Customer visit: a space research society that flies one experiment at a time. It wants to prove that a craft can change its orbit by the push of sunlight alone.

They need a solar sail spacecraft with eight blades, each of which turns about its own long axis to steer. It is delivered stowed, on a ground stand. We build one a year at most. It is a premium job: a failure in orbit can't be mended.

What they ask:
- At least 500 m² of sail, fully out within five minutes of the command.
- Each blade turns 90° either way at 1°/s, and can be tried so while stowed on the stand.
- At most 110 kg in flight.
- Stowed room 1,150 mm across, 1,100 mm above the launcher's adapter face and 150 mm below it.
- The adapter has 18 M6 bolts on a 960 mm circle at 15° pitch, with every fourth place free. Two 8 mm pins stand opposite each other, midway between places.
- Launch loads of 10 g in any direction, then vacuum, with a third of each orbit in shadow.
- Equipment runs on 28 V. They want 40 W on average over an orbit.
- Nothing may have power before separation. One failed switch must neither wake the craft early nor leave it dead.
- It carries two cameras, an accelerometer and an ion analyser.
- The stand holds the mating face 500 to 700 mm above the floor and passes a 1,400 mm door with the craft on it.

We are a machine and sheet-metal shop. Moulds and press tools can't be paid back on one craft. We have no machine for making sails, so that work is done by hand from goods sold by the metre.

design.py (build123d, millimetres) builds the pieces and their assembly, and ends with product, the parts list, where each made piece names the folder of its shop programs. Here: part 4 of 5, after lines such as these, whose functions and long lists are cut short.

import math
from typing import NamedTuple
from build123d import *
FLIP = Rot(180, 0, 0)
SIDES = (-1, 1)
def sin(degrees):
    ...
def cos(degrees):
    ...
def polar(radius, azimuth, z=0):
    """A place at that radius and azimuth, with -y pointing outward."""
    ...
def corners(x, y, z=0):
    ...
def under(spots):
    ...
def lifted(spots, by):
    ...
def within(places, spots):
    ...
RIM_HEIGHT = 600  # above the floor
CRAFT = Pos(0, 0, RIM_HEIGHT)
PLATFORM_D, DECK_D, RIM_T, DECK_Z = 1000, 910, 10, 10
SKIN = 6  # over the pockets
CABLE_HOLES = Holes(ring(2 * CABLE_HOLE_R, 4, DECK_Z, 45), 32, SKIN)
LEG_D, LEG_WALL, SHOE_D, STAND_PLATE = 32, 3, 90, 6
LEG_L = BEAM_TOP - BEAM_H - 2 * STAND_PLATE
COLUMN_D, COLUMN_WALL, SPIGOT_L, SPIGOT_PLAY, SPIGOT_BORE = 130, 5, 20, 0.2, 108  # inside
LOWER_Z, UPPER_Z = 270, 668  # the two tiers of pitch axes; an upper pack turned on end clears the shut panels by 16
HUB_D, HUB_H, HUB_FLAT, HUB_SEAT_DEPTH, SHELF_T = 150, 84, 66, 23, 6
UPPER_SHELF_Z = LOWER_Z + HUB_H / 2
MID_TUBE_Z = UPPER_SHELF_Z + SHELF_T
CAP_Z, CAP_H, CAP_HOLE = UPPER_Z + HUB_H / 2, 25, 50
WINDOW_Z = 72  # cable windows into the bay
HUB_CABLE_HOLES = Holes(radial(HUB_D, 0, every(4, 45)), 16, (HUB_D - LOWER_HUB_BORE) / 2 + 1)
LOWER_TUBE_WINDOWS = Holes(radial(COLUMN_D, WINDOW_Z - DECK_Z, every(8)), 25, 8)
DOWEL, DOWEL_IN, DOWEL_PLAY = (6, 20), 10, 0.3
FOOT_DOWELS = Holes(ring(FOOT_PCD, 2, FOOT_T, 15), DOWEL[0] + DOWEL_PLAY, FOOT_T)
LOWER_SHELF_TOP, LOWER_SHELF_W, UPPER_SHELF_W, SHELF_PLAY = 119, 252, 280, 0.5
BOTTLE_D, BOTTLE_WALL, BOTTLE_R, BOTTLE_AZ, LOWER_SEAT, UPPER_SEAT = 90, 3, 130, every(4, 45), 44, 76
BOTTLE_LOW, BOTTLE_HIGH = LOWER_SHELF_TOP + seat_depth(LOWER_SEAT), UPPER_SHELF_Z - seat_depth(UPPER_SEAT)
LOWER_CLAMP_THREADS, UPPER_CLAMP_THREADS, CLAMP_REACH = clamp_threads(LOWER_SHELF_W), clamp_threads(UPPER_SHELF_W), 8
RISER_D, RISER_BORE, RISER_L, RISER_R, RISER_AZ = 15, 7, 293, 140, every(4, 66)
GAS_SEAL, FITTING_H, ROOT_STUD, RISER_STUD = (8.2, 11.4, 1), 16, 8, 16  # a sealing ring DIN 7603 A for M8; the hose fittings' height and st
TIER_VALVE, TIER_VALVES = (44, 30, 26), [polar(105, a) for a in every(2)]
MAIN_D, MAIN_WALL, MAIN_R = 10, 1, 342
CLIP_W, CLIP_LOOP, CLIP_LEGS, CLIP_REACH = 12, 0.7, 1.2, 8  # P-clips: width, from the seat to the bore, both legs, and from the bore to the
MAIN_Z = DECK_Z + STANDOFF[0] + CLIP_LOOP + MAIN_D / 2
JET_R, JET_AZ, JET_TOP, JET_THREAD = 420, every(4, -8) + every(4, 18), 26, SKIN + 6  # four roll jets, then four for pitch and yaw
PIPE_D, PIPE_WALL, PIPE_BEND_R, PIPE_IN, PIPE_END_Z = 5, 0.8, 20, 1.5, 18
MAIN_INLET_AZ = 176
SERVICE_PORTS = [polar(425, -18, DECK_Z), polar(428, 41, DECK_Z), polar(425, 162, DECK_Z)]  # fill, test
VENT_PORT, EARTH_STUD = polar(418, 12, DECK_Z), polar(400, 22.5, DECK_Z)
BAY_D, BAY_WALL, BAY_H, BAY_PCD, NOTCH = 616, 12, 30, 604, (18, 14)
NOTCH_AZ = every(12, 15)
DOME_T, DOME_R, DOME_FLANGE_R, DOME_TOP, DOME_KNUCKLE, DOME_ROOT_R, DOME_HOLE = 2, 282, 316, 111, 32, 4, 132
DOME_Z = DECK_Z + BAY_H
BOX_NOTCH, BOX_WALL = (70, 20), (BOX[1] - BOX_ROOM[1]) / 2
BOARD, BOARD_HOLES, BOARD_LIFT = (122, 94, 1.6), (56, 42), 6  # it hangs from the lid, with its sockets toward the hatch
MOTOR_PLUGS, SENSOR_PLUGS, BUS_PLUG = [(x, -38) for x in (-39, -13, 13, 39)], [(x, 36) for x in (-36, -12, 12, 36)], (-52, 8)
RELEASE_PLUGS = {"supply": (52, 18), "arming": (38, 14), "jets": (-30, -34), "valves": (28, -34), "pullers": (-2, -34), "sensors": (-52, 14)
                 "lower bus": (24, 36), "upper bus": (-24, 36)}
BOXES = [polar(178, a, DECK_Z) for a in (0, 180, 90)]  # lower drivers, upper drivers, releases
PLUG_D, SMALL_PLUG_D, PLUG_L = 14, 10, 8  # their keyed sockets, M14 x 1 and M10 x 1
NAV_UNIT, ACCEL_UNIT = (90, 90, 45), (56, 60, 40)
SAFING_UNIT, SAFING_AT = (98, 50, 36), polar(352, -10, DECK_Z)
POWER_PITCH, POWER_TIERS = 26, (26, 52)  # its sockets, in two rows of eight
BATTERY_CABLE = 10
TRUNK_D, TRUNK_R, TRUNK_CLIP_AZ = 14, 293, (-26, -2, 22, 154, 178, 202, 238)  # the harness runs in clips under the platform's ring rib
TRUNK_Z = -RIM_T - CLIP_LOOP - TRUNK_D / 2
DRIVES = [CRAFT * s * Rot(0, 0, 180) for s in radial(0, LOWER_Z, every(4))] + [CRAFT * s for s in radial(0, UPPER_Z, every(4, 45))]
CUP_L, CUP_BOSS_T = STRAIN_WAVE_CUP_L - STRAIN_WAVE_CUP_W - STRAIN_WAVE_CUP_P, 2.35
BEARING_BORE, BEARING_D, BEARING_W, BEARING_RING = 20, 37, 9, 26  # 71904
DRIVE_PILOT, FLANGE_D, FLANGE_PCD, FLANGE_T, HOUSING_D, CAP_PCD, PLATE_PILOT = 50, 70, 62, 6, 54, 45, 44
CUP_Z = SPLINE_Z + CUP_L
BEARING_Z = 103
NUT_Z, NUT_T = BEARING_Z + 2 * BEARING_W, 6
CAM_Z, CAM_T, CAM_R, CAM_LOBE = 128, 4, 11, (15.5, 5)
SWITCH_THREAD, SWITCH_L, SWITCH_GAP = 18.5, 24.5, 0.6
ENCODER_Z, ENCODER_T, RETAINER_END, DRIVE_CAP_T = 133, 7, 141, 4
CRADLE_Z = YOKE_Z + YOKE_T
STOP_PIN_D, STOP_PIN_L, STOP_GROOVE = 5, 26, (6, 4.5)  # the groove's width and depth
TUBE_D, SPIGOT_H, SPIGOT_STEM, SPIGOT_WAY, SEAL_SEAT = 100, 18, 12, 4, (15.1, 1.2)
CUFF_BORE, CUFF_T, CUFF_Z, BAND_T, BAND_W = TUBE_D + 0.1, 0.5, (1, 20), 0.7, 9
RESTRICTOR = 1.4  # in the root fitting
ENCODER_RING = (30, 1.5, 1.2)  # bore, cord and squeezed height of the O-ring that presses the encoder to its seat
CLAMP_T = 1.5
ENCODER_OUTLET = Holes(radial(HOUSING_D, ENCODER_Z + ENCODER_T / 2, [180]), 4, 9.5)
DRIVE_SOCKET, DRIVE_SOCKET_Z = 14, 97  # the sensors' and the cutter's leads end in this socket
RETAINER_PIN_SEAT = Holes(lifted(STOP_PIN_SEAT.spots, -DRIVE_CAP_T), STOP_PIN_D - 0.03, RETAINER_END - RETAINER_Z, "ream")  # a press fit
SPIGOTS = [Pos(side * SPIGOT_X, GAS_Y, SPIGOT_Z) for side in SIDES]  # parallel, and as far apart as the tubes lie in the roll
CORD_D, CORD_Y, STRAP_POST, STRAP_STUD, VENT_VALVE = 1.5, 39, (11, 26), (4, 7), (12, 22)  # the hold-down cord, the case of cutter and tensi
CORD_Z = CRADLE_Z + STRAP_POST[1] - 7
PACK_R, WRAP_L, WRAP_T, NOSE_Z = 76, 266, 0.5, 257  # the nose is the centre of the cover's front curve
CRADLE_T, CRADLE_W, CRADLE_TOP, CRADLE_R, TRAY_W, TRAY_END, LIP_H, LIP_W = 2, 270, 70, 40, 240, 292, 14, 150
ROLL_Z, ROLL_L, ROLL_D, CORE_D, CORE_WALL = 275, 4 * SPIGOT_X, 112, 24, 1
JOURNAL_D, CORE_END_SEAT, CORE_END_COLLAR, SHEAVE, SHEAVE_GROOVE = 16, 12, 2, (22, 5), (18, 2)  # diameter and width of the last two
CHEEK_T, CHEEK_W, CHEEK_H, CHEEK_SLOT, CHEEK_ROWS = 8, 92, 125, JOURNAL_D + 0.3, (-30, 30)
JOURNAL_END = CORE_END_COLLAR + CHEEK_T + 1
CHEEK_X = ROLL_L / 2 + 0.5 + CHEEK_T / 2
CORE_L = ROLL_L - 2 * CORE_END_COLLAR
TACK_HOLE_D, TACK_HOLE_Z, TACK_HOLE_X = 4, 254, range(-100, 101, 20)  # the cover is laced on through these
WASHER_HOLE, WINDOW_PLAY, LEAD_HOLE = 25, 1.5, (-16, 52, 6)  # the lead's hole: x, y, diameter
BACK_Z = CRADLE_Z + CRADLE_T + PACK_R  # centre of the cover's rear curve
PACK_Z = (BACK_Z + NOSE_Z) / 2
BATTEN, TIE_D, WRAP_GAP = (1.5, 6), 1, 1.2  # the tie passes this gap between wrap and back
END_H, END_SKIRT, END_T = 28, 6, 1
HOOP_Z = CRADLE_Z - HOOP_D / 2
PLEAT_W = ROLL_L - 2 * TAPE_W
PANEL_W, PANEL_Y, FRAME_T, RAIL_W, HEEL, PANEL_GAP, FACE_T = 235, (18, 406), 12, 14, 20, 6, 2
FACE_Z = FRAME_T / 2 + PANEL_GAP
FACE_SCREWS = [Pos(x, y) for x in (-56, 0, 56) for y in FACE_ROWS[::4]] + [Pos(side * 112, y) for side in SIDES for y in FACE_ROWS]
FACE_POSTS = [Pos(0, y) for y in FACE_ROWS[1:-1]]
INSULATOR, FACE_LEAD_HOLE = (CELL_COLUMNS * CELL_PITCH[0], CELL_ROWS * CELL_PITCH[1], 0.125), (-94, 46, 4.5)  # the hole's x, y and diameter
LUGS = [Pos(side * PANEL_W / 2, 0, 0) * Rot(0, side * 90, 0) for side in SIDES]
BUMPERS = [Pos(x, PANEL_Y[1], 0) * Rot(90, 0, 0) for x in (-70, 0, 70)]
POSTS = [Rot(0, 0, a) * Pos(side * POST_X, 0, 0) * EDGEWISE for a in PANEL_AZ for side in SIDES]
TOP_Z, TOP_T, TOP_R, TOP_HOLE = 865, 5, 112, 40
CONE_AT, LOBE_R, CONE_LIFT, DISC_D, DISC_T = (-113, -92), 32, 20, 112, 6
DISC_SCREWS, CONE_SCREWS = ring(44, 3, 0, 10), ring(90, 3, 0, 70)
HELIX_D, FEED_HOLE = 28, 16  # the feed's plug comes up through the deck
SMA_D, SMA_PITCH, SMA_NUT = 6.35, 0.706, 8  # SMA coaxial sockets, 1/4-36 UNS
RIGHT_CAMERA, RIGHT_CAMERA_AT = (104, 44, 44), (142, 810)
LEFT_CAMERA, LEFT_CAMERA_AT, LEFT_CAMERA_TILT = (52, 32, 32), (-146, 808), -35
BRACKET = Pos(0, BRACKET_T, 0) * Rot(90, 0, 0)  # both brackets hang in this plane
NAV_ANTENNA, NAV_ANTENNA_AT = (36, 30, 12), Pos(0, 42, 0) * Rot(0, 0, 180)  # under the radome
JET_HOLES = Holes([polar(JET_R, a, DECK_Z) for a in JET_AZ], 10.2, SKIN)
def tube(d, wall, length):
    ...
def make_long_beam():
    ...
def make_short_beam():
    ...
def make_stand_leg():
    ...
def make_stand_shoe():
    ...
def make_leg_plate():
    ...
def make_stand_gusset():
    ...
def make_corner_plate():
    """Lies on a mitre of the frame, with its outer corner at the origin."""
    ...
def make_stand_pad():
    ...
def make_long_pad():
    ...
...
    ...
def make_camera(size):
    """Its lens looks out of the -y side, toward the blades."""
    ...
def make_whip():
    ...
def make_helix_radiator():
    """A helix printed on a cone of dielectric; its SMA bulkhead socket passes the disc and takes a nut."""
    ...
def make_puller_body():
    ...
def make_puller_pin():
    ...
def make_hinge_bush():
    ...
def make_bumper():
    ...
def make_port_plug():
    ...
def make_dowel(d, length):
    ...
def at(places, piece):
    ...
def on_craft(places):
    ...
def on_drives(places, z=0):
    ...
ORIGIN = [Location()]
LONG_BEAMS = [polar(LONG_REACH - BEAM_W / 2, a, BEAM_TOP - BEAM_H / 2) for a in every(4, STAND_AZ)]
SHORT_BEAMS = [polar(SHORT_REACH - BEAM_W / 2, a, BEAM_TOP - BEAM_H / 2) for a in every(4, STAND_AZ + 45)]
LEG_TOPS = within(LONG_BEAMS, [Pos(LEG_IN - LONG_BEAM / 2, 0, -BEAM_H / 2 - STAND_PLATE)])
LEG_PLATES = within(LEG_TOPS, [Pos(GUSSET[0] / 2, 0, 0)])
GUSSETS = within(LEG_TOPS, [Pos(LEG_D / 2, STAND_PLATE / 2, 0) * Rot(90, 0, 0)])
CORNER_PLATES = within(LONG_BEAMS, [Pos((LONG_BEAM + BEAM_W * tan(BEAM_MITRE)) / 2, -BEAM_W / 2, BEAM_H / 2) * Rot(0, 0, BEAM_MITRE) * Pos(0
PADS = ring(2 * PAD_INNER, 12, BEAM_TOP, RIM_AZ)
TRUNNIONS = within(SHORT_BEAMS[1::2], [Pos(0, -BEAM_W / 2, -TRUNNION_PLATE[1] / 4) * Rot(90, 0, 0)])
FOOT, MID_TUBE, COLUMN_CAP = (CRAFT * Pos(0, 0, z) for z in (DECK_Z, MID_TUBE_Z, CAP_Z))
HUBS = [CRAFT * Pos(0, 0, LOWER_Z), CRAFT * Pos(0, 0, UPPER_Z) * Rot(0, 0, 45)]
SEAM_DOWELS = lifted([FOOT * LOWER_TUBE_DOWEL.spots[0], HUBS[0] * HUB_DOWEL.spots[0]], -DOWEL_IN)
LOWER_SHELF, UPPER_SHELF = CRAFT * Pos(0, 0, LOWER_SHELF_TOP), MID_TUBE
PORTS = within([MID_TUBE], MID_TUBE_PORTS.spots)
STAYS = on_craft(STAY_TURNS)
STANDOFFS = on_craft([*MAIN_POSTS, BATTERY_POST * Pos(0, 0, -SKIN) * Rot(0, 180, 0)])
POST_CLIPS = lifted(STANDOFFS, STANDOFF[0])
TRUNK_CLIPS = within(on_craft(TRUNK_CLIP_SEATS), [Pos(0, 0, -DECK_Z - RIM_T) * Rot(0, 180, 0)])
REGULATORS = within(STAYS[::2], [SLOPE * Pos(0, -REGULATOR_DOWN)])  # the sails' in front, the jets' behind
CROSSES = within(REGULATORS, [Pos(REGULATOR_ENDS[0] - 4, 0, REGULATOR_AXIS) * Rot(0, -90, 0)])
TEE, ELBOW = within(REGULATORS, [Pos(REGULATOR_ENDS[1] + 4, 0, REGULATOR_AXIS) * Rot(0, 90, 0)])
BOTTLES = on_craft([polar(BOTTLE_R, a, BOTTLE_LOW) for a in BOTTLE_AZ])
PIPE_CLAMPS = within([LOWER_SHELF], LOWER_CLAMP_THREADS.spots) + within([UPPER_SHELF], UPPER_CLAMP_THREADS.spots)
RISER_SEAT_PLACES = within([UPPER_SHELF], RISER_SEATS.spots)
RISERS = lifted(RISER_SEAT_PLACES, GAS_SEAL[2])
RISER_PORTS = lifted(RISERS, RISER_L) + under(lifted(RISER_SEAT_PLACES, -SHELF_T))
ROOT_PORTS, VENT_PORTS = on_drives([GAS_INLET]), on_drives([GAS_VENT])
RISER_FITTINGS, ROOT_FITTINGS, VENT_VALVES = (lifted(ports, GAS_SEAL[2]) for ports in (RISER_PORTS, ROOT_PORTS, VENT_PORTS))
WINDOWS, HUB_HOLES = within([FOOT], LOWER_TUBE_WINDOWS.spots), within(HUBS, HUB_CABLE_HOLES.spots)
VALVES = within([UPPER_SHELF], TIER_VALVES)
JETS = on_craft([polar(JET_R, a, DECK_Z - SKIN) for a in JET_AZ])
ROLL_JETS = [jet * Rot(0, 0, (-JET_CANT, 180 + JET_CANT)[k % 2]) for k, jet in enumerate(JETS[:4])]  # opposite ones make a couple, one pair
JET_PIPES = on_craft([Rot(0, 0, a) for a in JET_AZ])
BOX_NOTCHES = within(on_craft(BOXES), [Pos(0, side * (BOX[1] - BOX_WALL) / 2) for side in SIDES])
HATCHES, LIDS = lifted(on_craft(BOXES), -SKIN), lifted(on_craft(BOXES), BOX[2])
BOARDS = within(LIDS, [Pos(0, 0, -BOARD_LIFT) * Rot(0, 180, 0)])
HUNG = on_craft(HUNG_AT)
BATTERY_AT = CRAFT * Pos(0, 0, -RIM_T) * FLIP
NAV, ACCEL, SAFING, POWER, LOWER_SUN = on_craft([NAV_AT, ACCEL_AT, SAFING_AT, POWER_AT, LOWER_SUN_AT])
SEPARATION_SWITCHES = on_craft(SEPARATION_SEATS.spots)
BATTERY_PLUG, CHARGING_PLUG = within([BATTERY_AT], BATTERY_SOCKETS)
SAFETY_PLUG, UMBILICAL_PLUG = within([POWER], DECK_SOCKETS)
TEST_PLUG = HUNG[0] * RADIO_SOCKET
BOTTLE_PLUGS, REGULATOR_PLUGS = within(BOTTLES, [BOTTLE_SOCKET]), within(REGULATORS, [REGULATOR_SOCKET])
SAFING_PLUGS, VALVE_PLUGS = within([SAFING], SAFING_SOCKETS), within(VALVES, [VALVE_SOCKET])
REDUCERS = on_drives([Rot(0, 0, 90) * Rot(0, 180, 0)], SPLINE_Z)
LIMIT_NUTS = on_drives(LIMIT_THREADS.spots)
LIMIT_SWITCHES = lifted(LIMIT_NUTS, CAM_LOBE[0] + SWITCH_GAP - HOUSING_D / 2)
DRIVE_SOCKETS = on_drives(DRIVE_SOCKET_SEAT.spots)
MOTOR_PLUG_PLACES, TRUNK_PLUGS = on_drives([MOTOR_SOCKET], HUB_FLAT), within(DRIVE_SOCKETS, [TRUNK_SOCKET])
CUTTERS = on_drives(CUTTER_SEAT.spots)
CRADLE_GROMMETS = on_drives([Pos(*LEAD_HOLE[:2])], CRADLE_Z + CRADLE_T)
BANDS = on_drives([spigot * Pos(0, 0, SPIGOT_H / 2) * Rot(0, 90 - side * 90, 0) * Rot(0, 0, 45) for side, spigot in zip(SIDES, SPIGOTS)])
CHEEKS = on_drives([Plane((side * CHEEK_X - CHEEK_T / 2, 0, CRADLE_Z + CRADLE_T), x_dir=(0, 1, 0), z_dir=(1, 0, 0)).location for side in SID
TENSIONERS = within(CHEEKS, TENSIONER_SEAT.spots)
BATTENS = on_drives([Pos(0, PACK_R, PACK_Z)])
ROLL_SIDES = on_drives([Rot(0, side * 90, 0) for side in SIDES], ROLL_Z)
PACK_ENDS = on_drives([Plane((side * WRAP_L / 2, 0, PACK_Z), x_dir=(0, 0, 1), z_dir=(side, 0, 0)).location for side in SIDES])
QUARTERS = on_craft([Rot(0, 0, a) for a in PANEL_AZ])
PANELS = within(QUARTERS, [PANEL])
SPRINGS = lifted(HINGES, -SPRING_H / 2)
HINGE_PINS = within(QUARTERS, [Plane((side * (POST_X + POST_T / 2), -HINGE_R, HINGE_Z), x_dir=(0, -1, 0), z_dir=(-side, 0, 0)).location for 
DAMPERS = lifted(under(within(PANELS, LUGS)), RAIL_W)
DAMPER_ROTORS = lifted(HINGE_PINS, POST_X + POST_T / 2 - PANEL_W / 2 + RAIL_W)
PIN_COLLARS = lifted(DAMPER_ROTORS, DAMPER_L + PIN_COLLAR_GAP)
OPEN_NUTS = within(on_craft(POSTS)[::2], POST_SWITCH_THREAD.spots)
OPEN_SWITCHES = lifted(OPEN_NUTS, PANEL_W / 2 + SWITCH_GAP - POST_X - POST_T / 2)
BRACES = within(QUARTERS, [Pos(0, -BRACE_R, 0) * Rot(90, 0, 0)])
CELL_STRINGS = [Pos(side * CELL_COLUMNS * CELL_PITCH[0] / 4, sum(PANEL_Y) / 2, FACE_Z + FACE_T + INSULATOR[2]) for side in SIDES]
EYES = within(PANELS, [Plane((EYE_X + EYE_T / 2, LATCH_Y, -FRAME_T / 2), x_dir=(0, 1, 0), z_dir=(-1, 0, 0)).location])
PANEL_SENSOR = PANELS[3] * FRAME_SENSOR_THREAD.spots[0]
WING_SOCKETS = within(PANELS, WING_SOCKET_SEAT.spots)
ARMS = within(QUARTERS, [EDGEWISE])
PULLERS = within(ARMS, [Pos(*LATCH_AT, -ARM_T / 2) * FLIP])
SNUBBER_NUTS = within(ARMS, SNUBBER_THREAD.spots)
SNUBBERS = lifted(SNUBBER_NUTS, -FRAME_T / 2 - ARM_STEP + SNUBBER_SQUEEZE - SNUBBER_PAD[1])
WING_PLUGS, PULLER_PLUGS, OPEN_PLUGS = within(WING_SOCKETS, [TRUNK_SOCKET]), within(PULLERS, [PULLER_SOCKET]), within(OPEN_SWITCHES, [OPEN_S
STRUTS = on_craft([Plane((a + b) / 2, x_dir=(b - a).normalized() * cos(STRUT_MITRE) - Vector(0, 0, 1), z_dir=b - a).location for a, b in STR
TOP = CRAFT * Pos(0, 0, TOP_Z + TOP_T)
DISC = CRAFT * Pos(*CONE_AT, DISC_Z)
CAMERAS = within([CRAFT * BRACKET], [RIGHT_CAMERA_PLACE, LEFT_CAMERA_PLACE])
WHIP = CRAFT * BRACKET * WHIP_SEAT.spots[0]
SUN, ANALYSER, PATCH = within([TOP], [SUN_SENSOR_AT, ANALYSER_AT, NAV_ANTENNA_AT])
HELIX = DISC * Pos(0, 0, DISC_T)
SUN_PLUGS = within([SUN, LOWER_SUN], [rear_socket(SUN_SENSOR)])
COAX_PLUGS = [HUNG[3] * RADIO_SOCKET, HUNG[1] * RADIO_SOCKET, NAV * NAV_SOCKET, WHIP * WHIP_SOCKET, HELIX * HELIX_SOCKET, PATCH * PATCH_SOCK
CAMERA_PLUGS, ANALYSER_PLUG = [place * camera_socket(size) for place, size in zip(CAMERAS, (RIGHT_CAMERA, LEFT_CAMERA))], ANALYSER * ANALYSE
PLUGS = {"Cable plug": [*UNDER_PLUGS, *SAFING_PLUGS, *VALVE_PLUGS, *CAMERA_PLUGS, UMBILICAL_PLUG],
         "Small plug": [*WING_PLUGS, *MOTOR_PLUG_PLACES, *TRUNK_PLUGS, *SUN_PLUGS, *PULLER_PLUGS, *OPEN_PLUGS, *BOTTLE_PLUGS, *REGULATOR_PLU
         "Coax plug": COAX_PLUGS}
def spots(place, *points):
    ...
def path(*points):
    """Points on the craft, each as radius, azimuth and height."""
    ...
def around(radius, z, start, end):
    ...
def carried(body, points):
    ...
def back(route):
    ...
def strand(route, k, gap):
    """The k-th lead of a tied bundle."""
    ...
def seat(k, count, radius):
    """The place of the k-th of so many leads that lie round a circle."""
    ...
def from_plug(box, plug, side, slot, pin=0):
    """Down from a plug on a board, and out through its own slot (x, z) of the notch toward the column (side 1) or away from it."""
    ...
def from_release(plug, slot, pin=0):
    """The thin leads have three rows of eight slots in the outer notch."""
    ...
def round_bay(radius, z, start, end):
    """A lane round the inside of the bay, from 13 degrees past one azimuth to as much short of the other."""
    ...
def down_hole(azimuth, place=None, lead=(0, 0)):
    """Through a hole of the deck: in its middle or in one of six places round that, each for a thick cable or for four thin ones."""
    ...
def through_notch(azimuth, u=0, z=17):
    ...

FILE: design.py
def into_column(azimuth, lead):
    u, v = lead
    return spots(CRAFT * polar(COLUMN_D / 2, azimuth, WINDOW_Z), (u, -26, v - 16), (u, -2, v), (u, 9, v + 2))


def to_power(name, azimuth, lead=(0, 0)):
    """From that azimuth round under the platform, in a lane of its own, into a socket of the power unit."""
    x, _, depth = POWER_SOCKETS[name].position
    radius, z = 245 + 11 * abs(x) / POWER_PITCH + lead[0], DECK_Z - SKIN - depth + lead[1]
    turn = 90 + math.degrees(math.asin((x + math.copysign(POWER_PITCH, x)) / radius))
    return around(radius, z, azimuth, turn) + into_socket(POWER * POWER_SOCKETS[name] * Pos(*lead))


def up_dome(azimuth):
    """Over the bay's cover, and up between two lower packs."""
    return path((290, azimuth, 80), (240, azimuth, 106), (200, azimuth, 150), (192, azimuth, 300), (178, azimuth, 352))


def into_socket(socket, *lead, tail=14):
    return spots(socket, *lead, (0, 0, PLUG_L + tail), (0, 0, PLUG_L))


def in_trunk(place, start, end):
    """Through the clips under the ring rib between two azimuths: in their middle, or in the k-th of so many places round it."""
    u, v = seat(*place, 4.4 if place[1] < 6 else 5) if place else (0, 0)
    stops = [start, *sorted((a for a in TRUNK_CLIP_AZ if min(start, end) < a < max(start, end)), reverse=end < start), end]
    return path(*[(TRUNK_R + u, a, TRUNK_Z + v) for first, last in zip(stops, stops[1:]) for a in (first, (first + last) / 2)], (TRUNK_R + u, end, TRUNK_Z + v))


def tie_round(centre, x, y):
    """A cable tie round an upright bundle, with those half widths."""
    return spots(centre, *[(x * cos(a), y * sin(a), 0) for a in range(0, 361, 45)])


def coil(k, out=0, first=1, last=15):
    """The service loop behind a cradle: two loose turns, which open or close by a quarter as the blade pitches."""
    points = {n: spots(DRIVES[k] * Rot(0, 0, -45 * n), (93 + out - 1.1 * n, 0, max(147.5, 151 - n)))[0] for n in range(first, last + 1) if n != 8}
    return [(f"root {k + 1}", p) if n < 8 else p for n, p in points.items()]


def drive_leads():
    """Each drive has two cables, laid before bay and column are closed. A loose turn lets the motor's plug come out with the drive."""
    for k, drive in enumerate(DRIVES):
        tier, axis = divmod(k, 4)
        azimuth, z, window = 90 * axis + 45 * tier, (LOWER_Z, UPPER_Z)[tier], 180 * tier
        hole, root = azimuth + (-45, 45)[tier], f"root {k + 1}"
        start, sweep = (azimuth, 360) if tier else (window, 360 + azimuth)
        turn = path(*[(46 - 4 * axis, start + sweep * n / 10, z - 168 + 10 * n) for n in range(1, 11)])
        rise = path((14, azimuth, 130), (14, azimuth, z - 210)) * tier
        climb = rise + turn + path((20, azimuth + 30, z - 50), (7, azimuth, z - 26), (8, azimuth, z - 6)) + into_socket(MOTOR_PLUG_PLACES[k], tail=PLUG_L)
        yield 3, "white plastic", from_plug(tier, MOTOR_PLUGS[axis], 1, (18 - 12 * axis, 14)) + into_column(window, seat(axis, 4, 8.5)) + climb
        rise = path((20, hole - 45, 130), (20, hole - 45, MID_TUBE_Z + 40), (27, hole, MID_TUBE_Z + 100)) if tier else path((27, hole, 130))
        trunk = rise + path((27, hole, z - 50), (34, hole, z - 16), (52, hole, z), (72, hole, z)) + spots(drive, (53, 9, 60), (48, 24, 76), (40, 33, 91)) + into_socket(TRUNK_PLUGS[k])
        yield 4.5, "#d8b22c plastic", from_plug(tier, SENSOR_PLUGS[axis], 1, (27 - 18 * axis, 5)) + into_column(window, seat(axis, 4, 3.4)) + trunk
        height, top = ENCODER_Z + ENCODER_T / 2, DRIVE_SOCKET_Z + DRIVE_SOCKET / 2
        yield 2.5, "#d8b22c plastic", spots(drive, (-2, 35, top), (-2, 41, 116), (0, 43, 128), (0, 36, 136), (0, HOUSING_D / 2, height), (0, BEARING_D / 2, height))
        for i, lead in enumerate((((4, 35, top), (14, 36, 113), (40, 18, 116), (51, -2, 124)), ((-DRIVE_SOCKET / 2, 34, DRIVE_SOCKET_Z), (-24, 33, 100), (-42, 22, 110), (-52, -2, 124)))):
            yield 2.5, "#d8b22c plastic", spots(drive, *lead) + spots(LIMIT_SWITCHES[2 * k + i], (0, 0, SWITCH_L))
        vent_in, vent_out = (spots(VENT_VALVES[k], (0, 14, z), (0, VENT_VALVE[0] / 2, z)) for z in (18, 12))
        loop = spots(drive, (0, HOUSING_D / 2 + DRIVE_SOCKET, DRIVE_SOCKET_Z), (4, 52, 102), (22, 64, 122), (22, 76, 141)) + back(coil(k, 4, 5, 14))
        yield 2.5, "#c0281e plastic", loop + carried(root, spots(drive, (-82, 30, 155)) + vent_in)
        cutter = spots(drive, (-70, 26, 159), (-56, 48, 157), (-30, 54, 152)) + spots(CRADLE_GROMMETS[k], (0, 0, -7), (0, 0, 2)) + spots(CUTTERS[k], (-12, 10, 13), (-4, 4, 13))
        yield 2.5, "#c0281e plastic", carried(root, back(vent_out) + cutter)


def power_leads():
    """One cable to each socket; only the thin leads of the array, the switches and the small sensors share one. All that fly lie close under the deck, and the long ones in clips."""
    def out_of(socket, tail=14):
        return back(into_socket(socket, tail=tail))

    clip = spots(POST_CLIPS[-1], *[(-side * CLIP_W, BATTERY_CABLE / 2 + CLIP_REACH, BATTERY_CABLE / 2 + CLIP_LOOP) for side in SIDES])
    yield BATTERY_CABLE, "#c0281e plastic", out_of(BATTERY_PLUG) + clip + into_socket(POWER * POWER_SOCKETS["battery"])
    computer, s_band, gyro, uhf = (out_of(unit * HUNG_SOCKET, 10) for unit in HUNG)
    yield 5, "#6b4a35 plastic", computer + path((298, 47, -52), (288, 53, -56)) + to_power("computer", 60)
    yield 5, "#6b4a35 plastic", s_band + to_power("S-band radio", 129)
    yield 5, "#6b4a35 plastic", gyro + path((296, 222, -38)) + in_trunk(None, 212, 149) + path((280, 141, -56)) + to_power("gyro unit", 130, (0, 0))
    yield 5, "#6b4a35 plastic", uhf + path((296, -43, -38), (290, -38, -27)) + in_trunk((2, 5), -31, 27) + path((274, 35, -38)) + to_power("UHF radio", 45)
    link = path((298, -50, -34), (296, -44, -25)) + in_trunk((3, 5), -34, 26) + path((293, 31, -30), (298, 36, -41))  # computer to UHF radio
    yield 5, "#6b4a35 plastic", out_of(HUNG[3] * LINK_SOCKET, 10) + link + back(out_of(HUNG[0] * LINK_SOCKET, 10))
    for k, (unit, size) in enumerate(((NAV, NAV_UNIT), (ACCEL, ACCEL_UNIT))):
        start = out_of(unit * rear_socket(size), 10) + (path((286, 259, -26)), path((280, 280, -22), (292, 268, -32), (294, 258, -32)))[k]
        yield 3, "black plastic", start + in_trunk((4 + k, 8), 244, 149) + path((262, 140, -40 - 4 * k)) + to_power("small units", 128, seat(k, 2, 1.6))
    yield 3, "black plastic", out_of(SUN_PLUGS[1]) + path((320, 182, -14), (310, 185, -20), (300, 184, -22)) + in_trunk((7, 8), 181, 149) + path((276, 140, -40)) + to_power("lower sun sensor", 128)
    supply = from_plug(2, RELEASE_PLUGS["supply"], -1, (29, 9)) + round_bay(252, 30, 93, 138) + down_hole(135, 2)
    yield 6, "#c0281e plastic", supply + to_power("release board", 128)
    senses = ((-15, path((319, -11, 18), (320, -3, 22), (338, 1.5, 38), (352, 2.2, 60))), (195, path((321, 193, 20), (326, 187, 26), (340, 183, 40), (352, 182.2, 60))))
    for k, (plug, side, (notch, outside)) in enumerate(zip(REGULATOR_PLUGS, SIDES, senses)):  # the regulators' pressure sensors
        lead = seat(k, 2, 1.4)
        inside = path((281, notch - side * 4, 26)) + round_bay(272, 60, notch, 135) + down_hole(135, 4, lead) + to_power("pressure sensors", 130, lead)
        yield 2.5, "black plastic", back(through_notch(notch) + outside + into_socket(plug, tail=10)) + inside
    for k, switch in enumerate(SEPARATION_SWITCHES):
        far, i = divmod(k, 2)
        lead, notch = seat(i, 2, 1.4), 45 + 180 * far
        over = spots(switch, (0, 6, 13), (0, 16, 13)) + path((440, notch - 1 + 0.5 * i, 12), (330, notch + 0.5 * i, 12))
        down = over + back(through_notch(notch, 3 + 3 * i, 13)) + path((281, notch + 1, 21 + 3 * i)) + down_hole(notch, 5, lead)
        if far:
            yield 2.5, "white plastic", down + path((278, 220, -12)) + in_trunk((2 + i, 8), 210, 149) + path((254, 141, -24 - 3 * i)) + to_power("far switches", 128, lead)
        else:
            yield 2.5, "white plastic", down + path((273, 48, -34)) + to_power("near switches", 53, lead)


def ground_leads():
    """They come off before flight: the umbilical, the charging lead, the computer's test cable and the safing unit's ground cable."""
    def ground(plug, d, floor, *points):
        return back(into_socket(plug)) + path(*points, (*floor, d / 2 - RIM_HEIGHT))

    yield 7, "black rubber", ground(UMBILICAL_PLUG, 7, (680, 90), (386, 103.4, 52), (410, 103.6, 60), (446, 104, 54), (484, 103, 34), (526, 97, 4), (564, 94, -90), (600, 92, -520))
    yield 6, "#c0281e plastic", ground(CHARGING_PLUG, 6, (380, -40), (160, -10, -80), (250, -40, -150), (300, -48, -260), (300, -43, -400), (310, -41, -560))
    yield 9, "#8a6a4c plastic", ground(TEST_PLUG, 9, (420, -20), (290, 53, -76), (316, 52, -130), (372, 46, -220), (352, 24, -280), (340, 2, -380), (350, -10, -560))
    yield 5, "white plastic", ground(SAFING_PLUGS[0], 5, (840, -44), (385, -28, 48), (432, -30, 34), (465, -32, 18), (520, -39, 8), (585, -46, -4), (700, -44, -90), (760, -44, -540))


def bay_leads():
    for tier, (plug, turn) in enumerate((("lower bus", -1), ("upper bus", 1))):
        between = path((102, 90 + 30 * turn, 34), (104, 180 * tier + 24 - 48 * tier, 34))
        yield 4, "#c0281e plastic", from_plug(2, RELEASE_PLUGS[plug], 1, (24 * turn, 10)) + between + back(from_plug(tier, BUS_PLUG, 1, (-29 * turn, 14)))
    for k, azimuth in enumerate(sorted((a + 90) % 360 - 90 for a in JET_AZ)):
        hole, lead = (45, 135)[k // 4], seat(k % 4, 4, 1.8)
        way = azimuth if abs(azimuth - 90) > 20 else 90 + math.copysign(25, azimuth - 90)  # past the power unit
        turn, side = math.copysign(1, way - hole), math.copysign(1, way - azimuth)
        end = path((JET_R - 9, azimuth, -22)) if way == azimuth else path((400, way, -16), (JET_R - 2, azimuth + 4 * side, -20), (JET_R, azimuth + 1.2 * side, -22))
        place = {0: (1, 5), 1: (0, 5), 2: (4, 5), 5: (6, 8), 6: (0, 8), 7: (1, 8)}.get(k)
        lane = in_trunk(place, hole + 13 * turn, way - 3 * turn) if place else around(294, -12.5, hole + 8 * turn, way - 4 * turn)
        under_deck = path((280, hole + 2 * turn, -11)) + lane + path((304, way - turn / 2, -14), (325, way, -14)) + end
        yield 2.5, "white plastic", from_release("jets", k, 7 - 2 * k) + round_bay(259 + 3 * (k % 4), 16 + 4 * (k // 4), 90, hole + 4 * (k // 4 * 2 - 1)) + down_hole(hole, (4, 5)[k // 4], lead) + under_deck
    outside = path((328, 38, 24)) + around(328, 48, 26, 4) + around(324, 54, -6, -20) + path((330, -27, 46), (344, -26, 35))
    inside = from_plug(2, RELEASE_PLUGS["arming"], -1, (-29, 9)) + round_bay(274, 28, 88, 44) + through_notch(45, -4)
    yield 7, "#8d8378 plastic", inside + outside + into_socket(SAFING * SAFING_SOCKETS[1])[1:]

def panel_leads():
    for k, azimuth in enumerate((45, 135, 225, -45)):
        quarter, panel, wing, turn = QUARTERS[k], PANELS[k], f"wing {k + 1}", 1 if azimuth > 90 else -1
        notch, row = 90 + 15 * turn, 13 + 5 * (k // 2)

        def home(radius, z, u):
            """Along the clamp ring, and in through the notch beside the release board."""
            along = around(radius, z, azimuth - 24 - 8 * turn, notch + 20 * turn) + path((326, notch + 13 * turn, z - 2)) if azimuth != 135 else []
            return along + path((330, notch + 8 * turn, 32), (322, notch + 2 * turn, row + 1)) + back(through_notch(notch, u, row))

        loop, lead = spots(quarter, (-178, -400, 96), (-174, -390, 58), (-160, -358, 50), (-140, -318, 54)), seat(k, 4, 2.85)
        array = path((276, notch, 26 + 4 * k)) + round_bay(269 + 4 * (k % 2), 44 + 5 * (k // 2), notch, 140) + path((270, 135.5, 32)) + down_hole(135, 0, lead) + to_power("array", 128, lead)
        x, y, _ = FACE_LEAD_HOLE
        yield 2.5, "white plastic", carried(wing, spots(panel, (x, y, FACE_Z + FACE_T), (x, y, -4)) + spots(WING_SOCKETS[k], (DRIVE_SOCKET - 1, 0, 5), (DRIVE_SOCKET / 2, 0, 8)))
        yield 4, "white plastic", carried(wing, back(into_socket(WING_PLUGS[k]))) + loop + home(313, 51 + k // 2 * 5, -5.5) + array
        switch = back(into_socket(OPEN_PLUGS[k], tail=10)) + spots(quarter, (-168, -374, 82), (-162, -354, 62), (-142, -322, 58))
        yield 2.5, "black plastic", switch + home(322, 52 + k // 2 * 3, -1.5) + back(from_release("sensors", (9, 18, 19, 8)[k], k - 2))
        if k == 3:
            rail = spots(panel, (-100, PANEL_Y[1] + 12, -11), (-104, PANEL_Y[1] + 4, -20), (-110, PANEL_Y[1] - 20, -8), (-110, 120, -8), (-110, y + 20, -12), (-110, y + DRIVE_SOCKET / 2, -13))
            yield 2.5, "white plastic", carried(wing, rail)
            yield 2.5, "white plastic", strand(loop[1:], 1, 4) + home(319, 56, 3) + back(from_release("sensors", 16, 2))  # the sensor's pair leaves the wing's cable here


def shelf_leads():
    """Up the back of the craft to the upper shelf, and round it to valves, bottles and pin pullers."""
    def climb(plug, k, azimuth):
        turn, (row, column) = 1 if azimuth > 150 else -1, divmod(k, 4)
        inside = from_release(plug, (10, 11, 12, 13, 14, 15, 20, 21, 22, 23)[k], 2 * column - 3) + round_bay(279 + 3 * column, 24 + 3 * row, 90, 168) + path((279, 162 + 0.7 * column, 14 + 3.5 * row)) + through_notch(165, 3.5 * column - 5, 13 + 3.5 * row)
        rise = path((329, 160, 28), (326, 152, 54)) + up_dome(141) + path((136, 148, 364))
        return inside + strand(rise, k, 1 + k % 2) + around(98, 362, 150 + 14 * turn, azimuth - 14 * turn)

    for k, (arm, azimuth) in enumerate(zip(ARMS, BOTTLE_AZ)):
        start = climb("pullers", k, azimuth)
        yield 2.5, "white plastic", start[:-2 if azimuth == 135 else None] + spots(arm, (124, 366, -16), (202, 364, -26), (250, 412, -58), (282, 446, -76)) + into_socket(PULLER_PLUGS[k])
        yield 2.5, "#d8b22c plastic", climb("valves", k + 4, azimuth + 18)[:-2 if azimuth == 135 else None] + path((108, azimuth + 18, 352), (126, azimuth + 17, 343)) + into_socket(BOTTLE_PLUGS[k], tail=10)
    for k, plug in enumerate(VALVE_PLUGS):
        yield 2.5, "#d8b22c plastic", climb("valves", k + 8, 180 * k) + into_socket(plug)


def deck_leads():
    tie_z = 500
    right = [(7, CAMERA_PLUGS[0], (130, -56, 768), (166, -48, 796), (204, -50, 818), (210, -66, 840), (190, -82, 844)),
             (6, SUN_PLUGS[0], (108, -56, 770), (114, -54, 820), (138, -50, 878), (162, -36, 918), (164, 10, 916), (142, 40, 890)),
             (6, ANALYSER_PLUG, (118, -62, 770), (126, -60, 815), (156, -54, 880), (176, -46, 916), (214, -40, 924), (250, -28, 910), (258, -16, 892))]
    for k, (name, (d, plug, *end), slot) in enumerate(zip(POWER_NAMES, right, ((-4, 14), (4, 13.5), (1.5, 19.8)))):
        inside = back(down_hole(45, (3, 2, 1)[k]) + to_power(name, 52)) + round_bay(272 - 9 * k, 34, 49, 11) + path((276, 16 + slot[0] / 5, slot[1] + 3)) + through_notch(15, *slot)
        column = path((128, 56 + k, 372), (82 + 8 * k, 58 + 7 * k, 410), (80, 60 + 5 * k, tie_z), (80 + 7 * k, 60 + 8 * k, 580), (92 + 8 * k, 88, 640), (104 + 8 * k, 76, 730))
        yield d, "black rubber", inside + path((328, 17, 20), (333, 24, 30), (326, 32 + 2 * k, 56)) + up_dome((40, 42.5, 49)[k]) + column + spots(CRAFT, *end) + into_socket(plug, tail=10)
    yield 3, "black plastic", tie_round(CRAFT * polar(80, 65, tie_z), 12, 5.5)
    for z in (400, 455, 575):
        yield 3, "#5e4034 plastic", tie_round(CRAFT * polar(125, -78, z), 7, 12)
    left = path((126, -66, 368), (121, -78, 396), (121, -78, 460), (121, -78, 580), (108, -88, 670), (100, -80, 740))
    camera = spots(CRAFT, (-74, -58, 786), (-80, -66, 822), (-106, -80, 824), (-130, -76, 806)) + into_socket(CAMERA_PLUGS[1])
    inside = back(down_hole(45) + to_power("deployment camera", 54)) + round_bay(258, 50, 49, -75) + path((266, -71, 26)) + through_notch(-75)
    yield 9, "#e6c93c plastic", inside + path((338, -69, 24), (326, -58, 52)) + up_dome(-50) + left + camera
    for tag in (path((294, -50, 82), (302, -51, 108)), spots(CRAFT, (170, -52, 800), (158, -60, 822))):  # tags on both cameras' cables
        yield 8, "#c0281e plastic", tag
    radio = back(into_socket(COAX_PLUGS[0])) + path((282, -39, -34)) + back(down_hole(-45, 1)) + path((272, -45, 24)) + through_notch(-45) + path((329, -39, 28), (324, -36, 56))
    whip = spots(CRAFT, (-110, -44, 790), (-96, -40, 830), (-130, -46, 852), (-168, -46, 838)) + into_socket(COAX_PLUGS[3])
    yield 6, "white plastic", radio + up_dome(-41) + path((146, -54, 370), (130, -77, 394), (130, -78, 460), (130, -78, 580), (120, -88, 670), (116, -80, 740)) + whip
    helix = spots(CRAFT, (-24, -34, 800), (-70, -70, 830), (-100, -86, 836)) + into_socket(COAX_PLUGS[4])
    radio = back(into_socket(COAX_PLUGS[1])) + path((280, 142, -34)) + back(down_hole(135, 1)) + path((246, 136, 56), (170, 135, 62))
    yield 4, "white plastic", radio + into_column(135, (0, 0)) + path((2.5, 45, 130), (2.5, 45, CAP_Z + CAP_H)) + helix
    patch = spots(CRAFT, (0, -10, TOP_Z - 6)) + into_socket(COAX_PLUGS[5])
    receiver = back(into_socket(COAX_PLUGS[2])) + path((286, 251, -32), (278, 243, -34), (268, 230, -24)) + back(down_hole(225)) + path((250, 225, 50), (170, 225, 58))
    yield 3, "black plastic", receiver + into_column(225, (0, 0)) + path((2.5, 225, 130), (2.5, 225, CAP_Z + CAP_H)) + patch


def hoses():
    """The rigid pipes lie low over the bay, outside the room that the packs, their open wraps and the tubes sweep.
    Those of 4 mm are stainless pipes, 4 x 1, each on a union of its own, drawn as cables"""
    steel = "#e9e4d6 plastic"

    def into_union(branch, way):
        return spots(branch * way, (0, 0, UNION_END + 10), (0, 0, UNION_END))

    def from_bottle(k):
        """Over the upper shelf, and down through a clamp on each shelf."""
        azimuth, (lower, upper) = BOTTLE_AZ[k], (spots(clamp, (0, 6, CLAMP_REACH), (0, -5, CLAMP_REACH)) for clamp in PIPE_CLAMPS[k::4])
        neck = path((BOTTLE_R, azimuth, BOTTLE_HIGH + BOTTLE_D / 2 + 20), (140, azimuth, 364), (170, azimuth, 362), (186, azimuth, 342))
        return neck + upper + path((186, azimuth, 180), (173, azimuth, 140)) + lower + path((178, azimuth, 103))

    def to_valve(tier, azimuth, k):
        """From that azimuth round the upper shelf into a tier valve."""
        turn = 1 if azimuth < 180 * tier else -1
        lane = around(102, 334 + 6 * (k % 2), azimuth, 180 * tier - 30 * turn) if abs(azimuth - 180 * tier) > 40 else []
        return lane + spots(VALVES[tier], *[(-turn * x, 0, 14 + 7 * (k % 2)) for x in (36, TIER_VALVE[0] / 2)])

    fill, test, jet_fill, vent = (spots(CRAFT * port, (0, 0, FITTING_H), (0, 0, 30)) for port in (*SERVICE_PORTS, VENT_PORT))
    for k, (cross, port) in enumerate(zip(CROSSES, (fill, jet_fill))):  # two bottles and a fill valve to each regulator
        turn = 180 * k
        left = path((222, turn - 42, 93), (280, turn - 33, 78), (314, turn - 22, 76), (326, turn - 9, 82), (348, turn - 2.5, 82))
        right = path((216, turn + 40, 95), (246, turn + 25, 92), (258, turn + 8, 98), (290, turn - 1, 94), (345, turn - 1.5, 93), (386, turn - 1, 97), (403, turn - 0.5, 90))
        yield 4, "#8d8378 plastic", port + path((416, turn - 15, 56), (402, turn - 10, 54)) + into_union(cross, CROSS_WAYS[0])
        yield 4, steel, from_bottle((2 * k - 1) % 4) + left + into_union(cross, CROSS_WAYS[1])
        yield 4, steel, from_bottle(2 * k) + right + into_union(cross, CROSS_WAYS[2])
    curl = path((350, 16, 82), (333, 17, 96), (308, 18, 102), (256, 18, 103), (200, 22, 108), (162, 26, 126), (156, 27, 160), (163, 30, 220), (178, 35, 290), (170, 33, 328))
    yield 7, "white plastic", back(into_union(TEE, TEE_WAYS[0])) + curl + spots(VALVES[0], (32, -30, 16), (8, -24, 14), (4, -TIER_VALVE[1] / 2, 14))
    yield 5, steel, spots(VALVES[0], (0, TIER_VALVE[1] / 2, 16), (3, 22, 17)) + around(80, 340, 18, 162) + spots(VALVES[1], (-3, 22, 17), (0, TIER_VALVE[1] / 2, 16))
    yield PIPE_D, steel, back(into_union(ELBOW, ELBOW_WAY)) + path((412, 194, 92), (424, 186, 88), (416, 178, 78), (392, MAIN_INLET_AZ, MAIN_Z), (MAIN_R + MAIN_D / 2 - 1, MAIN_INLET_AZ, MAIN_Z))
    yield 4, steel, vent + path((410, 12, 76), (402, 9, 90)) + spots(REGULATORS[0], (0, 0, 46), (0, 0, 2 * REGULATOR_AXIS + 4))  # from the relief valve
    yield 4, "#8d8378 plastic", test + path((440, 34, 50), (442, 24, 40), (432, 17, 36)) + into_union(TEE, TEE_WAYS[1])
    for k, drive in enumerate(DRIVES):
        tier, axis = divmod(k, 4)
        root = carried(f"root {k + 1}", spots(ROOT_FITTINGS[k], (0, 0, FITTING_H)) + spots(drive, (92, -26, 156), (86, -48, 152))) + coil(k)
        if tier:
            yield 5, steel, root + spots(drive, (68, 18, 142), (56, -14, 134)) + spots(RISER_FITTINGS[axis], (0, 0, FITTING_H))
            azimuth = RISER_AZ[axis]
            foot = spots(RISER_FITTINGS[4 + axis], (0, 0, FITTING_H)) + path((146, azimuth - 1, 280), (160, azimuth - 4, 284), (167, azimuth - 5.5, 314), (156, azimuth - 7, 327), (124, azimuth - 7, 325))
            yield 5, steel, foot + to_valve(1, azimuth - 10, axis)
        else:
            azimuth = (-30, 60, 150, -120)[axis]
            yield 5, steel, root + spots(drive, (70, 18, 143), (72, -20, 143), (74, -50, 143.5), (72, -66, 124)) + to_valve(0, azimuth, axis)
        for side, spigot in enumerate(SPIGOTS):  # the first length of each inflatable tube; the rest is wound in the roll
            cuff, roll = (spots(drive * spigot, (0, 0, z)) for z in (CUFF_Z[1], CUFF_Z[1] + 14))
            yield TUBE_D, "aluminium", carried(f"root {k + 1}", cuff) + carried(f"edge {2 * k + side + 1}", roll)


def lacing():
    for k, drive in enumerate(DRIVES):
        root = f"root {k + 1}"
        # One aramid cord runs from each tensioner over a core end and through the cheek to the cutter between them. Each end is pressed into its fork with 220 N,
        # and 10 g lift it with 55; no film lies under the cord
        groove, radius, halves = CORE_L / 2 + JOURNAL_END + SHEAVE[1] / 2, (SHEAVE_GROOVE[0] + CORD_D) / 2, []
        for side, tensioner in zip(SIDES, TENSIONERS[2 * k:2 * k + 2]):
            over = [(side * groove, radius * cos(a), ROLL_Z + radius * sin(a)) for a in range(150, 29, -30)]
            down = [(side * groove, CORD_Y - 3, CORD_Z + 7), (side * (CHEEK_X + CHEEK_T / 2), CORD_Y, CORD_Z), (side * (CHEEK_X - CHEEK_T), CORD_Y, CORD_Z)]
            halves.append(spots(tensioner, (0, 0, STRAP_POST[1] - 6), (0, 0, STRAP_POST[1] + 2)) + spots(drive, *over, *down))
        yield CORD_D, "yellow aramid cord", carried(root, halves[0] + back(halves[1]))
        # The wrap's tie is a loop from its batten through the same cutter, so that one cut frees roll and cover together
        leg = [(PACK_R + BATTEN[0], PACK_Z - TIE_D / 2), (PACK_R, PACK_Z - WRAP_GAP / 2), (PACK_R - 2, PACK_Z - WRAP_GAP), (CORD_Y + 2, CORD_Z + 5)]
        left, right = (spots(drive, *[(side * STRAP_POST[0], y, z) for y, z in leg], (side * STRAP_POST[0] / 2, CORD_Y, CORD_Z + 2)) for side in SIDES)
        yield TIE_D, "yellow aramid cord", carried(root, left + back(right))
        # The tip's hem cord joins the ends of both tubes; its slack lies in the core, which stays on it
        left, middle, right = spots(drive, *[(side * ROLL_L / 2, 5, ROLL_Z) for side in (-1, 0, 1)])
        yield 2, "yellow aramid cord", [(f"edge {2 * k + 1}", left), (f"roll {k + 1}", middle), (f"edge {2 * k + 2}", right)]
        tray = -PACK_R - CRADLE_T
        stitches = [(x + along, tray + out, TACK_HOLE_Z) for x in TACK_HOLE_X[:-1] for along, out in ((0, 1), (3, -0.8), (TACK_HOLE_X.step - 3, -0.8))]
        yield 1.2, "white cotton cord", carried(root, spots(drive, *stitches, (TACK_HOLE_X[-1], tray + 1, TACK_HOLE_Z)))
    for k, end in enumerate(PACK_ENDS):
        root, straight = f"root {k // 2 + 1}", (NOSE_Z - BACK_Z) / 2
        tails = [-SIDES[k % 2] * y for y in (52, 68)] if k < len(PACK_ENDS) / 2 else []  # the lower packs' laces hang down
        for lace in (*[[(x, y) for y in sorted((-30, 0, 30, *tails))] for x in (-12, 12)], [(x, 0) for x in (-14, 14)]):
            yield 2.5, "white cotton cord", carried(root, spots(end, *[(x, y, 2 + END_H * math.sqrt(1 - (y / PACK_R) ** 2)) for x, y in lace]))
        piping = [(side * straight + (PACK_R + WRAP_T) * cos(a), (PACK_R + WRAP_T) * sin(a), 4) for side in (1, -1) for a in range(-90 * side, 181 - 90 * side, 15)]
        yield 2.5, "#f3efe2 fabric", carried(root, spots(end, *piping, piping[0]))


def tied(route):
    """The route with a tie near each end of every long straight run."""
    route = [p if isinstance(p, tuple) else ("body", p) for p in route]
    runs = [(b - a).length for (_, a), (_, b) in zip(route, route[1:])]
    for (body, a), (other, b), before, run, after in zip(route, route[1:], runs[:1] + runs, runs, runs[1:] + runs[-1:]):
        yield body, a
        if body == other:
            yield from [(body, a + (b - a) * share) for share, near in ((before / run, before), (1 - after / run, after)) if run > 3 * near]
    yield route[-1]


def cable(d, finish, route):
    bodies, points = zip(*tied(route))
    steps = [(b - a).normalized() for a, b in zip(points, points[1:])]
    ways = [(a + b).normalized() for a, b in zip(steps[:1] + steps, steps + steps[-1:])]
    return {"d": d, "finish": finish, "through": [[body, [round(v, 2) for v in p], [round(v, 3) for v in w]] for body, p, w in zip(bodies, points, ways)]}


def harness():
    return [cable(*lead) for leads in (drive_leads, power_leads, ground_leads, bay_leads, panel_leads, shelf_leads, deck_leads, hoses, lacing) for lead in leads()]


if __name__ == "__main__":
    assembly = Compound(children=[
        CRAFT * make_platform(),  # Platform-1
        *at(LONG_BEAMS, make_long_beam()),  # Long beam
        *at(SHORT_BEAMS, make_short_beam()),  # Short beam
        *at(lifted(LEG_TOPS, -LEG_L), make_stand_leg()),  # Stand leg
        *at(lifted(LEG_TOPS, -LEG_L - STAND_PLATE), make_stand_shoe()),  # Stand shoe
        *at(LEG_PLATES, make_leg_plate()),  # Leg plate
        *at(GUSSETS, make_stand_gusset()),  # Stand gusset
        *at(CORNER_PLATES, make_corner_plate()),  # Corner plate
        *at(PADS[::3] + PADS[2::3], make_stand_pad()),  # Stand pad
        *at(PADS[1::3], make_long_pad()),  # Long pad
        *at(TRUNNIONS, make_trunnion_plate()),  # Trunnion plate
        *at(lifted(TRUNNIONS, STAND_PLATE), make_trunnion()),  # Trunnion
        *at(lifted(within([FOOT], FOOT_DOWELS.spots), -DOWEL[1]), make_dowel(*DOWEL)),  # Foot dowel
        FOOT * make_lower_tube(),  # Lower tube-1
        HUBS[0] * make_lower_hub(),  # Lower hub-1
        HUBS[1] * make_tier_hub(),  # Tier hub-1
        MID_TUBE * make_mid_tube(),  # Mid tube-1
        *at(PORTS, make_port_plug()),  # Port plug
        *at(SEAM_DOWELS, make_dowel(*DOWEL)),  # Seam dowel
        COLUMN_CAP * make_column_cap(),  # Column cap-1
        LOWER_SHELF * make_lower_shelf(),  # Lower shelf-1
        UPPER_SHELF * make_upper_shelf(),  # Upper shelf-1
        *at(STAYS, make_stay()),  # Stay
        FOOT * make_bay_wall(),  # Bay wall-1
        *at(on_craft([polar(BAY_PCD / 2, a, DECK_Z) for a in NOTCH_AZ]), make_notch_grommet(NOTCH, BAY_WALL)),  # Notch grommet
        CRAFT * Pos(0, 0, DOME_Z) * make_bay_cover(),  # Bay cover-1
        CRAFT * Pos(0, 0, DOME_Z + DOME_T) * make_clamp_ring(),  # Clamp ring-1
        *at(on_craft(BOXES), make_board_box()),  # Board box
        *at(BOX_NOTCHES, make_notch_grommet(BOX_NOTCH, BOX_WALL)),  # Box grommet
        *at(LIDS, make_box_lid()),  # Box lid
        *at(HATCHES, make_board_hatch()),  # Board hatch
        *at(within(BOARDS, corners(*BOARD_HOLES, -BOARD_LIFT)), tube(6, 1.4, BOARD_LIFT)),  # Board spacer
        *at(BOARDS[:2], make_driver_board()),  # Driver board
        BOARDS[2] * make_release_board(),  # Release board-1
        BATTERY_AT * make_battery(),  # Battery-1
        POWER * make_power_unit(),  # Power unit-1
        HUNG[0] * make_hung_unit([LINK_SOCKET, RADIO_SOCKET]),  # Computer-1
        HUNG[1] * make_hung_unit([], [RADIO_SOCKET]),  # S-band radio-1
        HUNG[2] * make_hung_unit(),  # Gyro unit-1
        HUNG[3] * make_hung_unit([LINK_SOCKET], [RADIO_SOCKET]),  # UHF radio-1
        NAV * make_small_unit(NAV_UNIT, coaxial=[NAV_SOCKET]),  # Navigation receiver-1
        ACCEL * make_small_unit(ACCEL_UNIT),  # Accelerometer-1
        SAFING * make_small_unit(SAFING_UNIT, SAFING_SOCKETS),  # Safing unit-1
        *at(SEPARATION_SWITCHES, make_separation_switch()),  # Separation switch
        SAFETY_PLUG * make_safety_plug(),  # Safety plug-1
        *at(PLUGS["Cable plug"], make_screw_plug(PLUG_D, 18, 10)),  # Cable plug
        *at(PLUGS["Small plug"], make_screw_plug(SMALL_PLUG_D, 13, 6)),  # Small plug
        *at(COAX_PLUGS, make_screw_plug(SMA_D, 9, 6)),  # Coax plug
        *at(on_craft(CABLE_HOLES.spots), make_grommet(CABLE_HOLES.d, 1)),  # Deck grommet
        *at(WINDOWS, make_grommet(LOWER_TUBE_WINDOWS.d, 1)),  # Window grommet
        *at(HUB_HOLES, make_grommet(HUB_CABLE_HOLES.d, 1)),  # Hub grommet
        *at(lifted(BOTTLES, LOWER_SHELF_TOP - BOTTLE_LOW), make_cushion(LOWER_SEAT)),  # Bottle cushion
        *at(under(lifted(BOTTLES, UPPER_SHELF_Z - BOTTLE_LOW)), make_cushion(UPPER_SEAT)),  # Neck cushion
        *at(PIPE_CLAMPS, make_pipe_clamp()),  # Pipe clamp
        *at(BOTTLES, make_gas_bottle()),  # Gas bottle
        *at(VALVES, make_small_unit(TIER_VALVE, [VALVE_SOCKET])),  # Tier valve
        *at(RISERS, make_gas_riser()),  # Gas riser
        REGULATORS[0] * make_regulator(),  # Sail regulator-1
        REGULATORS[1] * make_regulator(),  # Jet regulator-1
        *at(CROSSES, make_pipe_branch(CROSS_WAYS)),  # Pipe cross
        TEE * make_pipe_branch(TEE_WAYS),  # Pipe tee-1
        ELBOW * make_pipe_branch([ELBOW_WAY]),  # Pipe elbow-1
        CRAFT * Pos(0, 0, MAIN_Z) * make_ring_main(),  # Ring main-1
        *at(STANDOFFS, make_standoff()),  # Standoff
        *at(POST_CLIPS, make_p_clip(MAIN_D)),  # Post clip
        *at(TRUNK_CLIPS, make_p_clip(TRUNK_D)),  # Harness clip
        *at(JET_PIPES, make_jet_pipe()),  # Jet pipe
        *at(ROLL_JETS, make_gas_jet(Rot(0, 90, 0))),  # Gas jet
        *at(JETS[4:], make_gas_jet(Pos(0, 0, -6) * FLIP)),  # Axial jet
        *at(on_craft(JET_HOLES.spots), make_thin_nut(10, 16)),  # Jet nut
        *at(ROOT_FITTINGS, make_hose_fitting(ROOT_STUD, RESTRICTOR)),  # Root fitting
        *at(VENT_VALVES, make_vent_valve()),  # Vent valve
        *at(RISER_FITTINGS, make_hose_fitting(RISER_STUD, 3)),  # Riser fitting
        *at(ROOT_PORTS + RISER_PORTS + RISER_SEAT_PLACES + VENT_PORTS, make_gas_seal()),  # Gas seal
        *at(on_craft(SERVICE_PORTS), make_service_valve()),  # Service valve
        CRAFT * VENT_PORT * make_relief_vent(),  # Relief vent-1
        CRAFT * EARTH_STUD * make_earth_stud(),  # Earth stud-1
        *at(on_drives(ORIGIN, HUB_FLAT), make_motor()),  # Pitch motor
        *at(on_drives(ORIGIN, HUB_FLAT), make_motor_rotor()),  # Motor rotor
        *at(DRIVES, make_motor_plate()),  # Motor plate
        *at(DRIVES, make_drive_housing()),  # Drive housing
        *at(DRIVE_SOCKETS, make_drive_socket()),  # Drive socket
        *at(REDUCERS, make_strain_wave_cup_circular_spline()),  # Circular spline
        *at(REDUCERS, make_strain_wave_cup_flexspline()),  # Flexspline
        *at(REDUCERS, make_strain_wave_cup_wave_generator()),  # Wave generator
        *at(on_drives(ORIGIN, CUP_Z - CUP_BOSS_T - CLAMP_T), make_cup_clamp()),  # Cup clamp
        *at(DRIVES, make_output_shaft()),  # Output shaft
        *at(on_drives([Pos(0, 0, 0), Pos(0, 0, BEARING_W)], BEARING_Z), make_bearing_inner()),  # Bearing inner
        *at(on_drives([Pos(0, 0, 0), Pos(0, 0, BEARING_W)], BEARING_Z), make_bearing_outer()),  # Bearing outer
        *at(on_drives(ORIGIN, NUT_Z), make_lock_nut()),  # Lock nut
        *at(DRIVES, make_bearing_retainer()),  # Bearing retainer
        *at(on_drives(ORIGIN, CAM_Z), make_limit_cam()),  # Limit cam
        *at(LIMIT_SWITCHES, make_proximity_switch()),  # Limit switch
        *at(LIMIT_NUTS + OPEN_NUTS, make_thin_nut(5, 8)),  # Switch nut

        *at(on_drives(ORIGIN, ENCODER_Z + ENCODER_T + ENCODER_RING[2] / 2), make_o_ring(*ENCODER_RING[:2])),  # Encoder ring
        *at(on_drives(ORIGIN, ENCODER_Z), make_encoder_body()),  # Encoder body
        *at(on_drives(ORIGIN, CAM_Z + CAM_T), make_encoder_rotor()),  # Encoder rotor
        *at(on_drives(ENCODER_OUTLET.spots), make_grommet(ENCODER_OUTLET.d, 0.7)),  # Encoder grommet
        *at(DRIVES, make_drive_cap()),  # Drive cap
        *at(on_drives(RETAINER_PIN_SEAT.spots, -RETAINER_PIN_SEAT.depth), make_dowel(STOP_PIN_D, STOP_PIN_L)),  # Pitch stop pin
        *at(DRIVES, make_labyrinth_ring()),  # Labyrinth ring
        *at(on_drives([KEY_SEAT]), make_key()),  # Shaft key
        *at(DRIVES, make_root_manifold()),  # Root manifold
        *at(on_drives(ORIGIN, CRADLE_Z), make_end_washer()),  # End washer
        *at(lifted(on_drives(SPIGOTS), -SEAL_SEAT[1] / 2), make_o_ring(12, 1.5)),  # Spigot seal
        *at(on_drives(SPIGOTS), make_tube_spigot()),  # Tube spigot
        *at(lifted(on_drives(SPIGOTS), CUFF_Z[0]), make_tube_cuff()),  # Tube cuff
        *at(BANDS, make_tube_band()),  # Tube band
        *at(DRIVES, make_cradle()),  # Cradle
        *at(on_drives(ORIGIN, HOOP_Z), make_cradle_hoop()),  # Cradle hoop
        *at(CHEEKS, make_roll_cheek()),  # Roll cheek
        *at(CRADLE_GROMMETS, make_grommet(LEAD_HOLE[2], 1)),  # Cradle grommet
        *at(CUTTERS, make_strap_post()),  # Cord cutter
        *at(TENSIONERS, make_strap_post()),  # Strap tensioner
        *at(DRIVES, make_cover_wrap()),  # Cover wrap
        *at(DRIVES, make_cover_back()),  # Cover back
        *at(BATTENS, make_cover_batten()),  # Cover batten
        *at(PACK_ENDS, make_cover_end()),  # Cover end
        *at(within(PACK_ENDS, [Rot(0, 0, 0), Rot(0, 0, 180)]), make_cover_flap()),  # Cover flap
        *at(ROLL_SIDES, make_wound_blade()),  # Wound blade
        *at(lifted(ROLL_SIDES, PLEAT_W / 2), make_brake_tape()),  # Brake tape
        *at(lifted(ROLL_SIDES[1::2], -CORE_L / 2), make_roll_core()),  # Roll core
        *at(lifted(ROLL_SIDES, CORE_L / 2), make_core_end()),  # Core end
        *at(on_craft(POSTS), make_hinge_post()),  # Hinge post
        *at(BRACES, make_cross_brace()),  # Cross brace
        *at(HINGE_PINS, make_hinge_pin()),  # Hinge pin
        *at(OPEN_SWITCHES, make_open_switch()),  # Open switch
        *at(DAMPERS, make_damper_body()),  # Damper body
        *at(DAMPER_ROTORS, make_damper_rotor()),  # Damper rotor
        *at(PIN_COLLARS, make_pin_collar()),  # Pin collar
        *at(SPRINGS, make_hinge_spring()),  # Hinge spring
        *at(PANELS, make_panel_frame()),  # Panel frame
        *at(within(PANELS, LUGS), make_hinge_bush()),  # Hinge bush
        *at(within(PANELS, lifted(FACE_SCREWS + FACE_POSTS, FRAME_T / 2)), tube(6, 1.4, PANEL_GAP)),  # Face spacer
        *at(lifted(PANELS, FACE_Z), make_panel_face()),  # Panel face
        *at(lifted(PANELS, FACE_Z + FACE_T), make_cell_insulator()),  # Cell insulator
        *at(WING_SOCKETS, make_drive_socket()),  # Wing socket
        *at(within(PANELS, CELL_STRINGS), make_cell_string()),  # Cell string
        *at(within(PANELS, BUMPERS), make_bumper()),  # Panel bumper
        *at(EYES, make_latch_eye()),  # Latch eye
        PANEL_SENSOR * make_panel_sensor(),  # Panel sun sensor-1
        *at(ARMS, make_hold_down_arm()),  # Hold-down arm
        *at(PULLERS, make_puller_body()),  # Pin puller
        *at(PULLERS, make_puller_pin()),  # Puller pin
        *at(SNUBBERS, make_snubber()),  # Panel snubber
        *at(SNUBBER_NUTS, make_thin_nut(6, 10)),  # Snubber nut
        *at(STRUTS, make_deck_strut()),  # Deck strut
        TOP * make_top_deck(),  # Top deck-1
        TOP * Pos(*CONE_AT) * make_grommet(FEED_HOLE, 1),  # Feed grommet-1
        TOP * make_radome(),  # Radome-1
        PATCH * make_small_unit(NAV_ANTENNA, [], [PATCH_SOCKET]),  # Navigation antenna-1
        *at(lifted(within([DISC], DISC_SCREWS), -CONE_LIFT), tube(8, 1.85, CONE_LIFT)),  # Disc spacer
        DISC * make_antenna_disc(),  # Antenna disc-1
        HELIX * make_helix_radiator(),  # Helix radiator-1
        DISC * FLIP * make_thin_nut(SMA_D, SMA_NUT),  # Helix nut-1
        DISC * Pos(0, 0, DISC_T) * make_antenna_cone(),  # Antenna cone-1
        CRAFT * BRACKET * make_right_bracket(),  # Right bracket-1
        CRAFT * BRACKET * make_left_bracket(),  # Left bracket-1
        CAMERAS[0] * make_camera(RIGHT_CAMERA),  # Survey camera-1
        CAMERAS[1] * make_camera(LEFT_CAMERA),  # Deployment camera-1
        WHIP * make_whip(),  # Whip antenna-1
        *at([SUN, LOWER_SUN], make_sun_sensor()),  # Sun sensor
        ANALYSER * make_plasma_analyser(),  # Plasma analyser-1
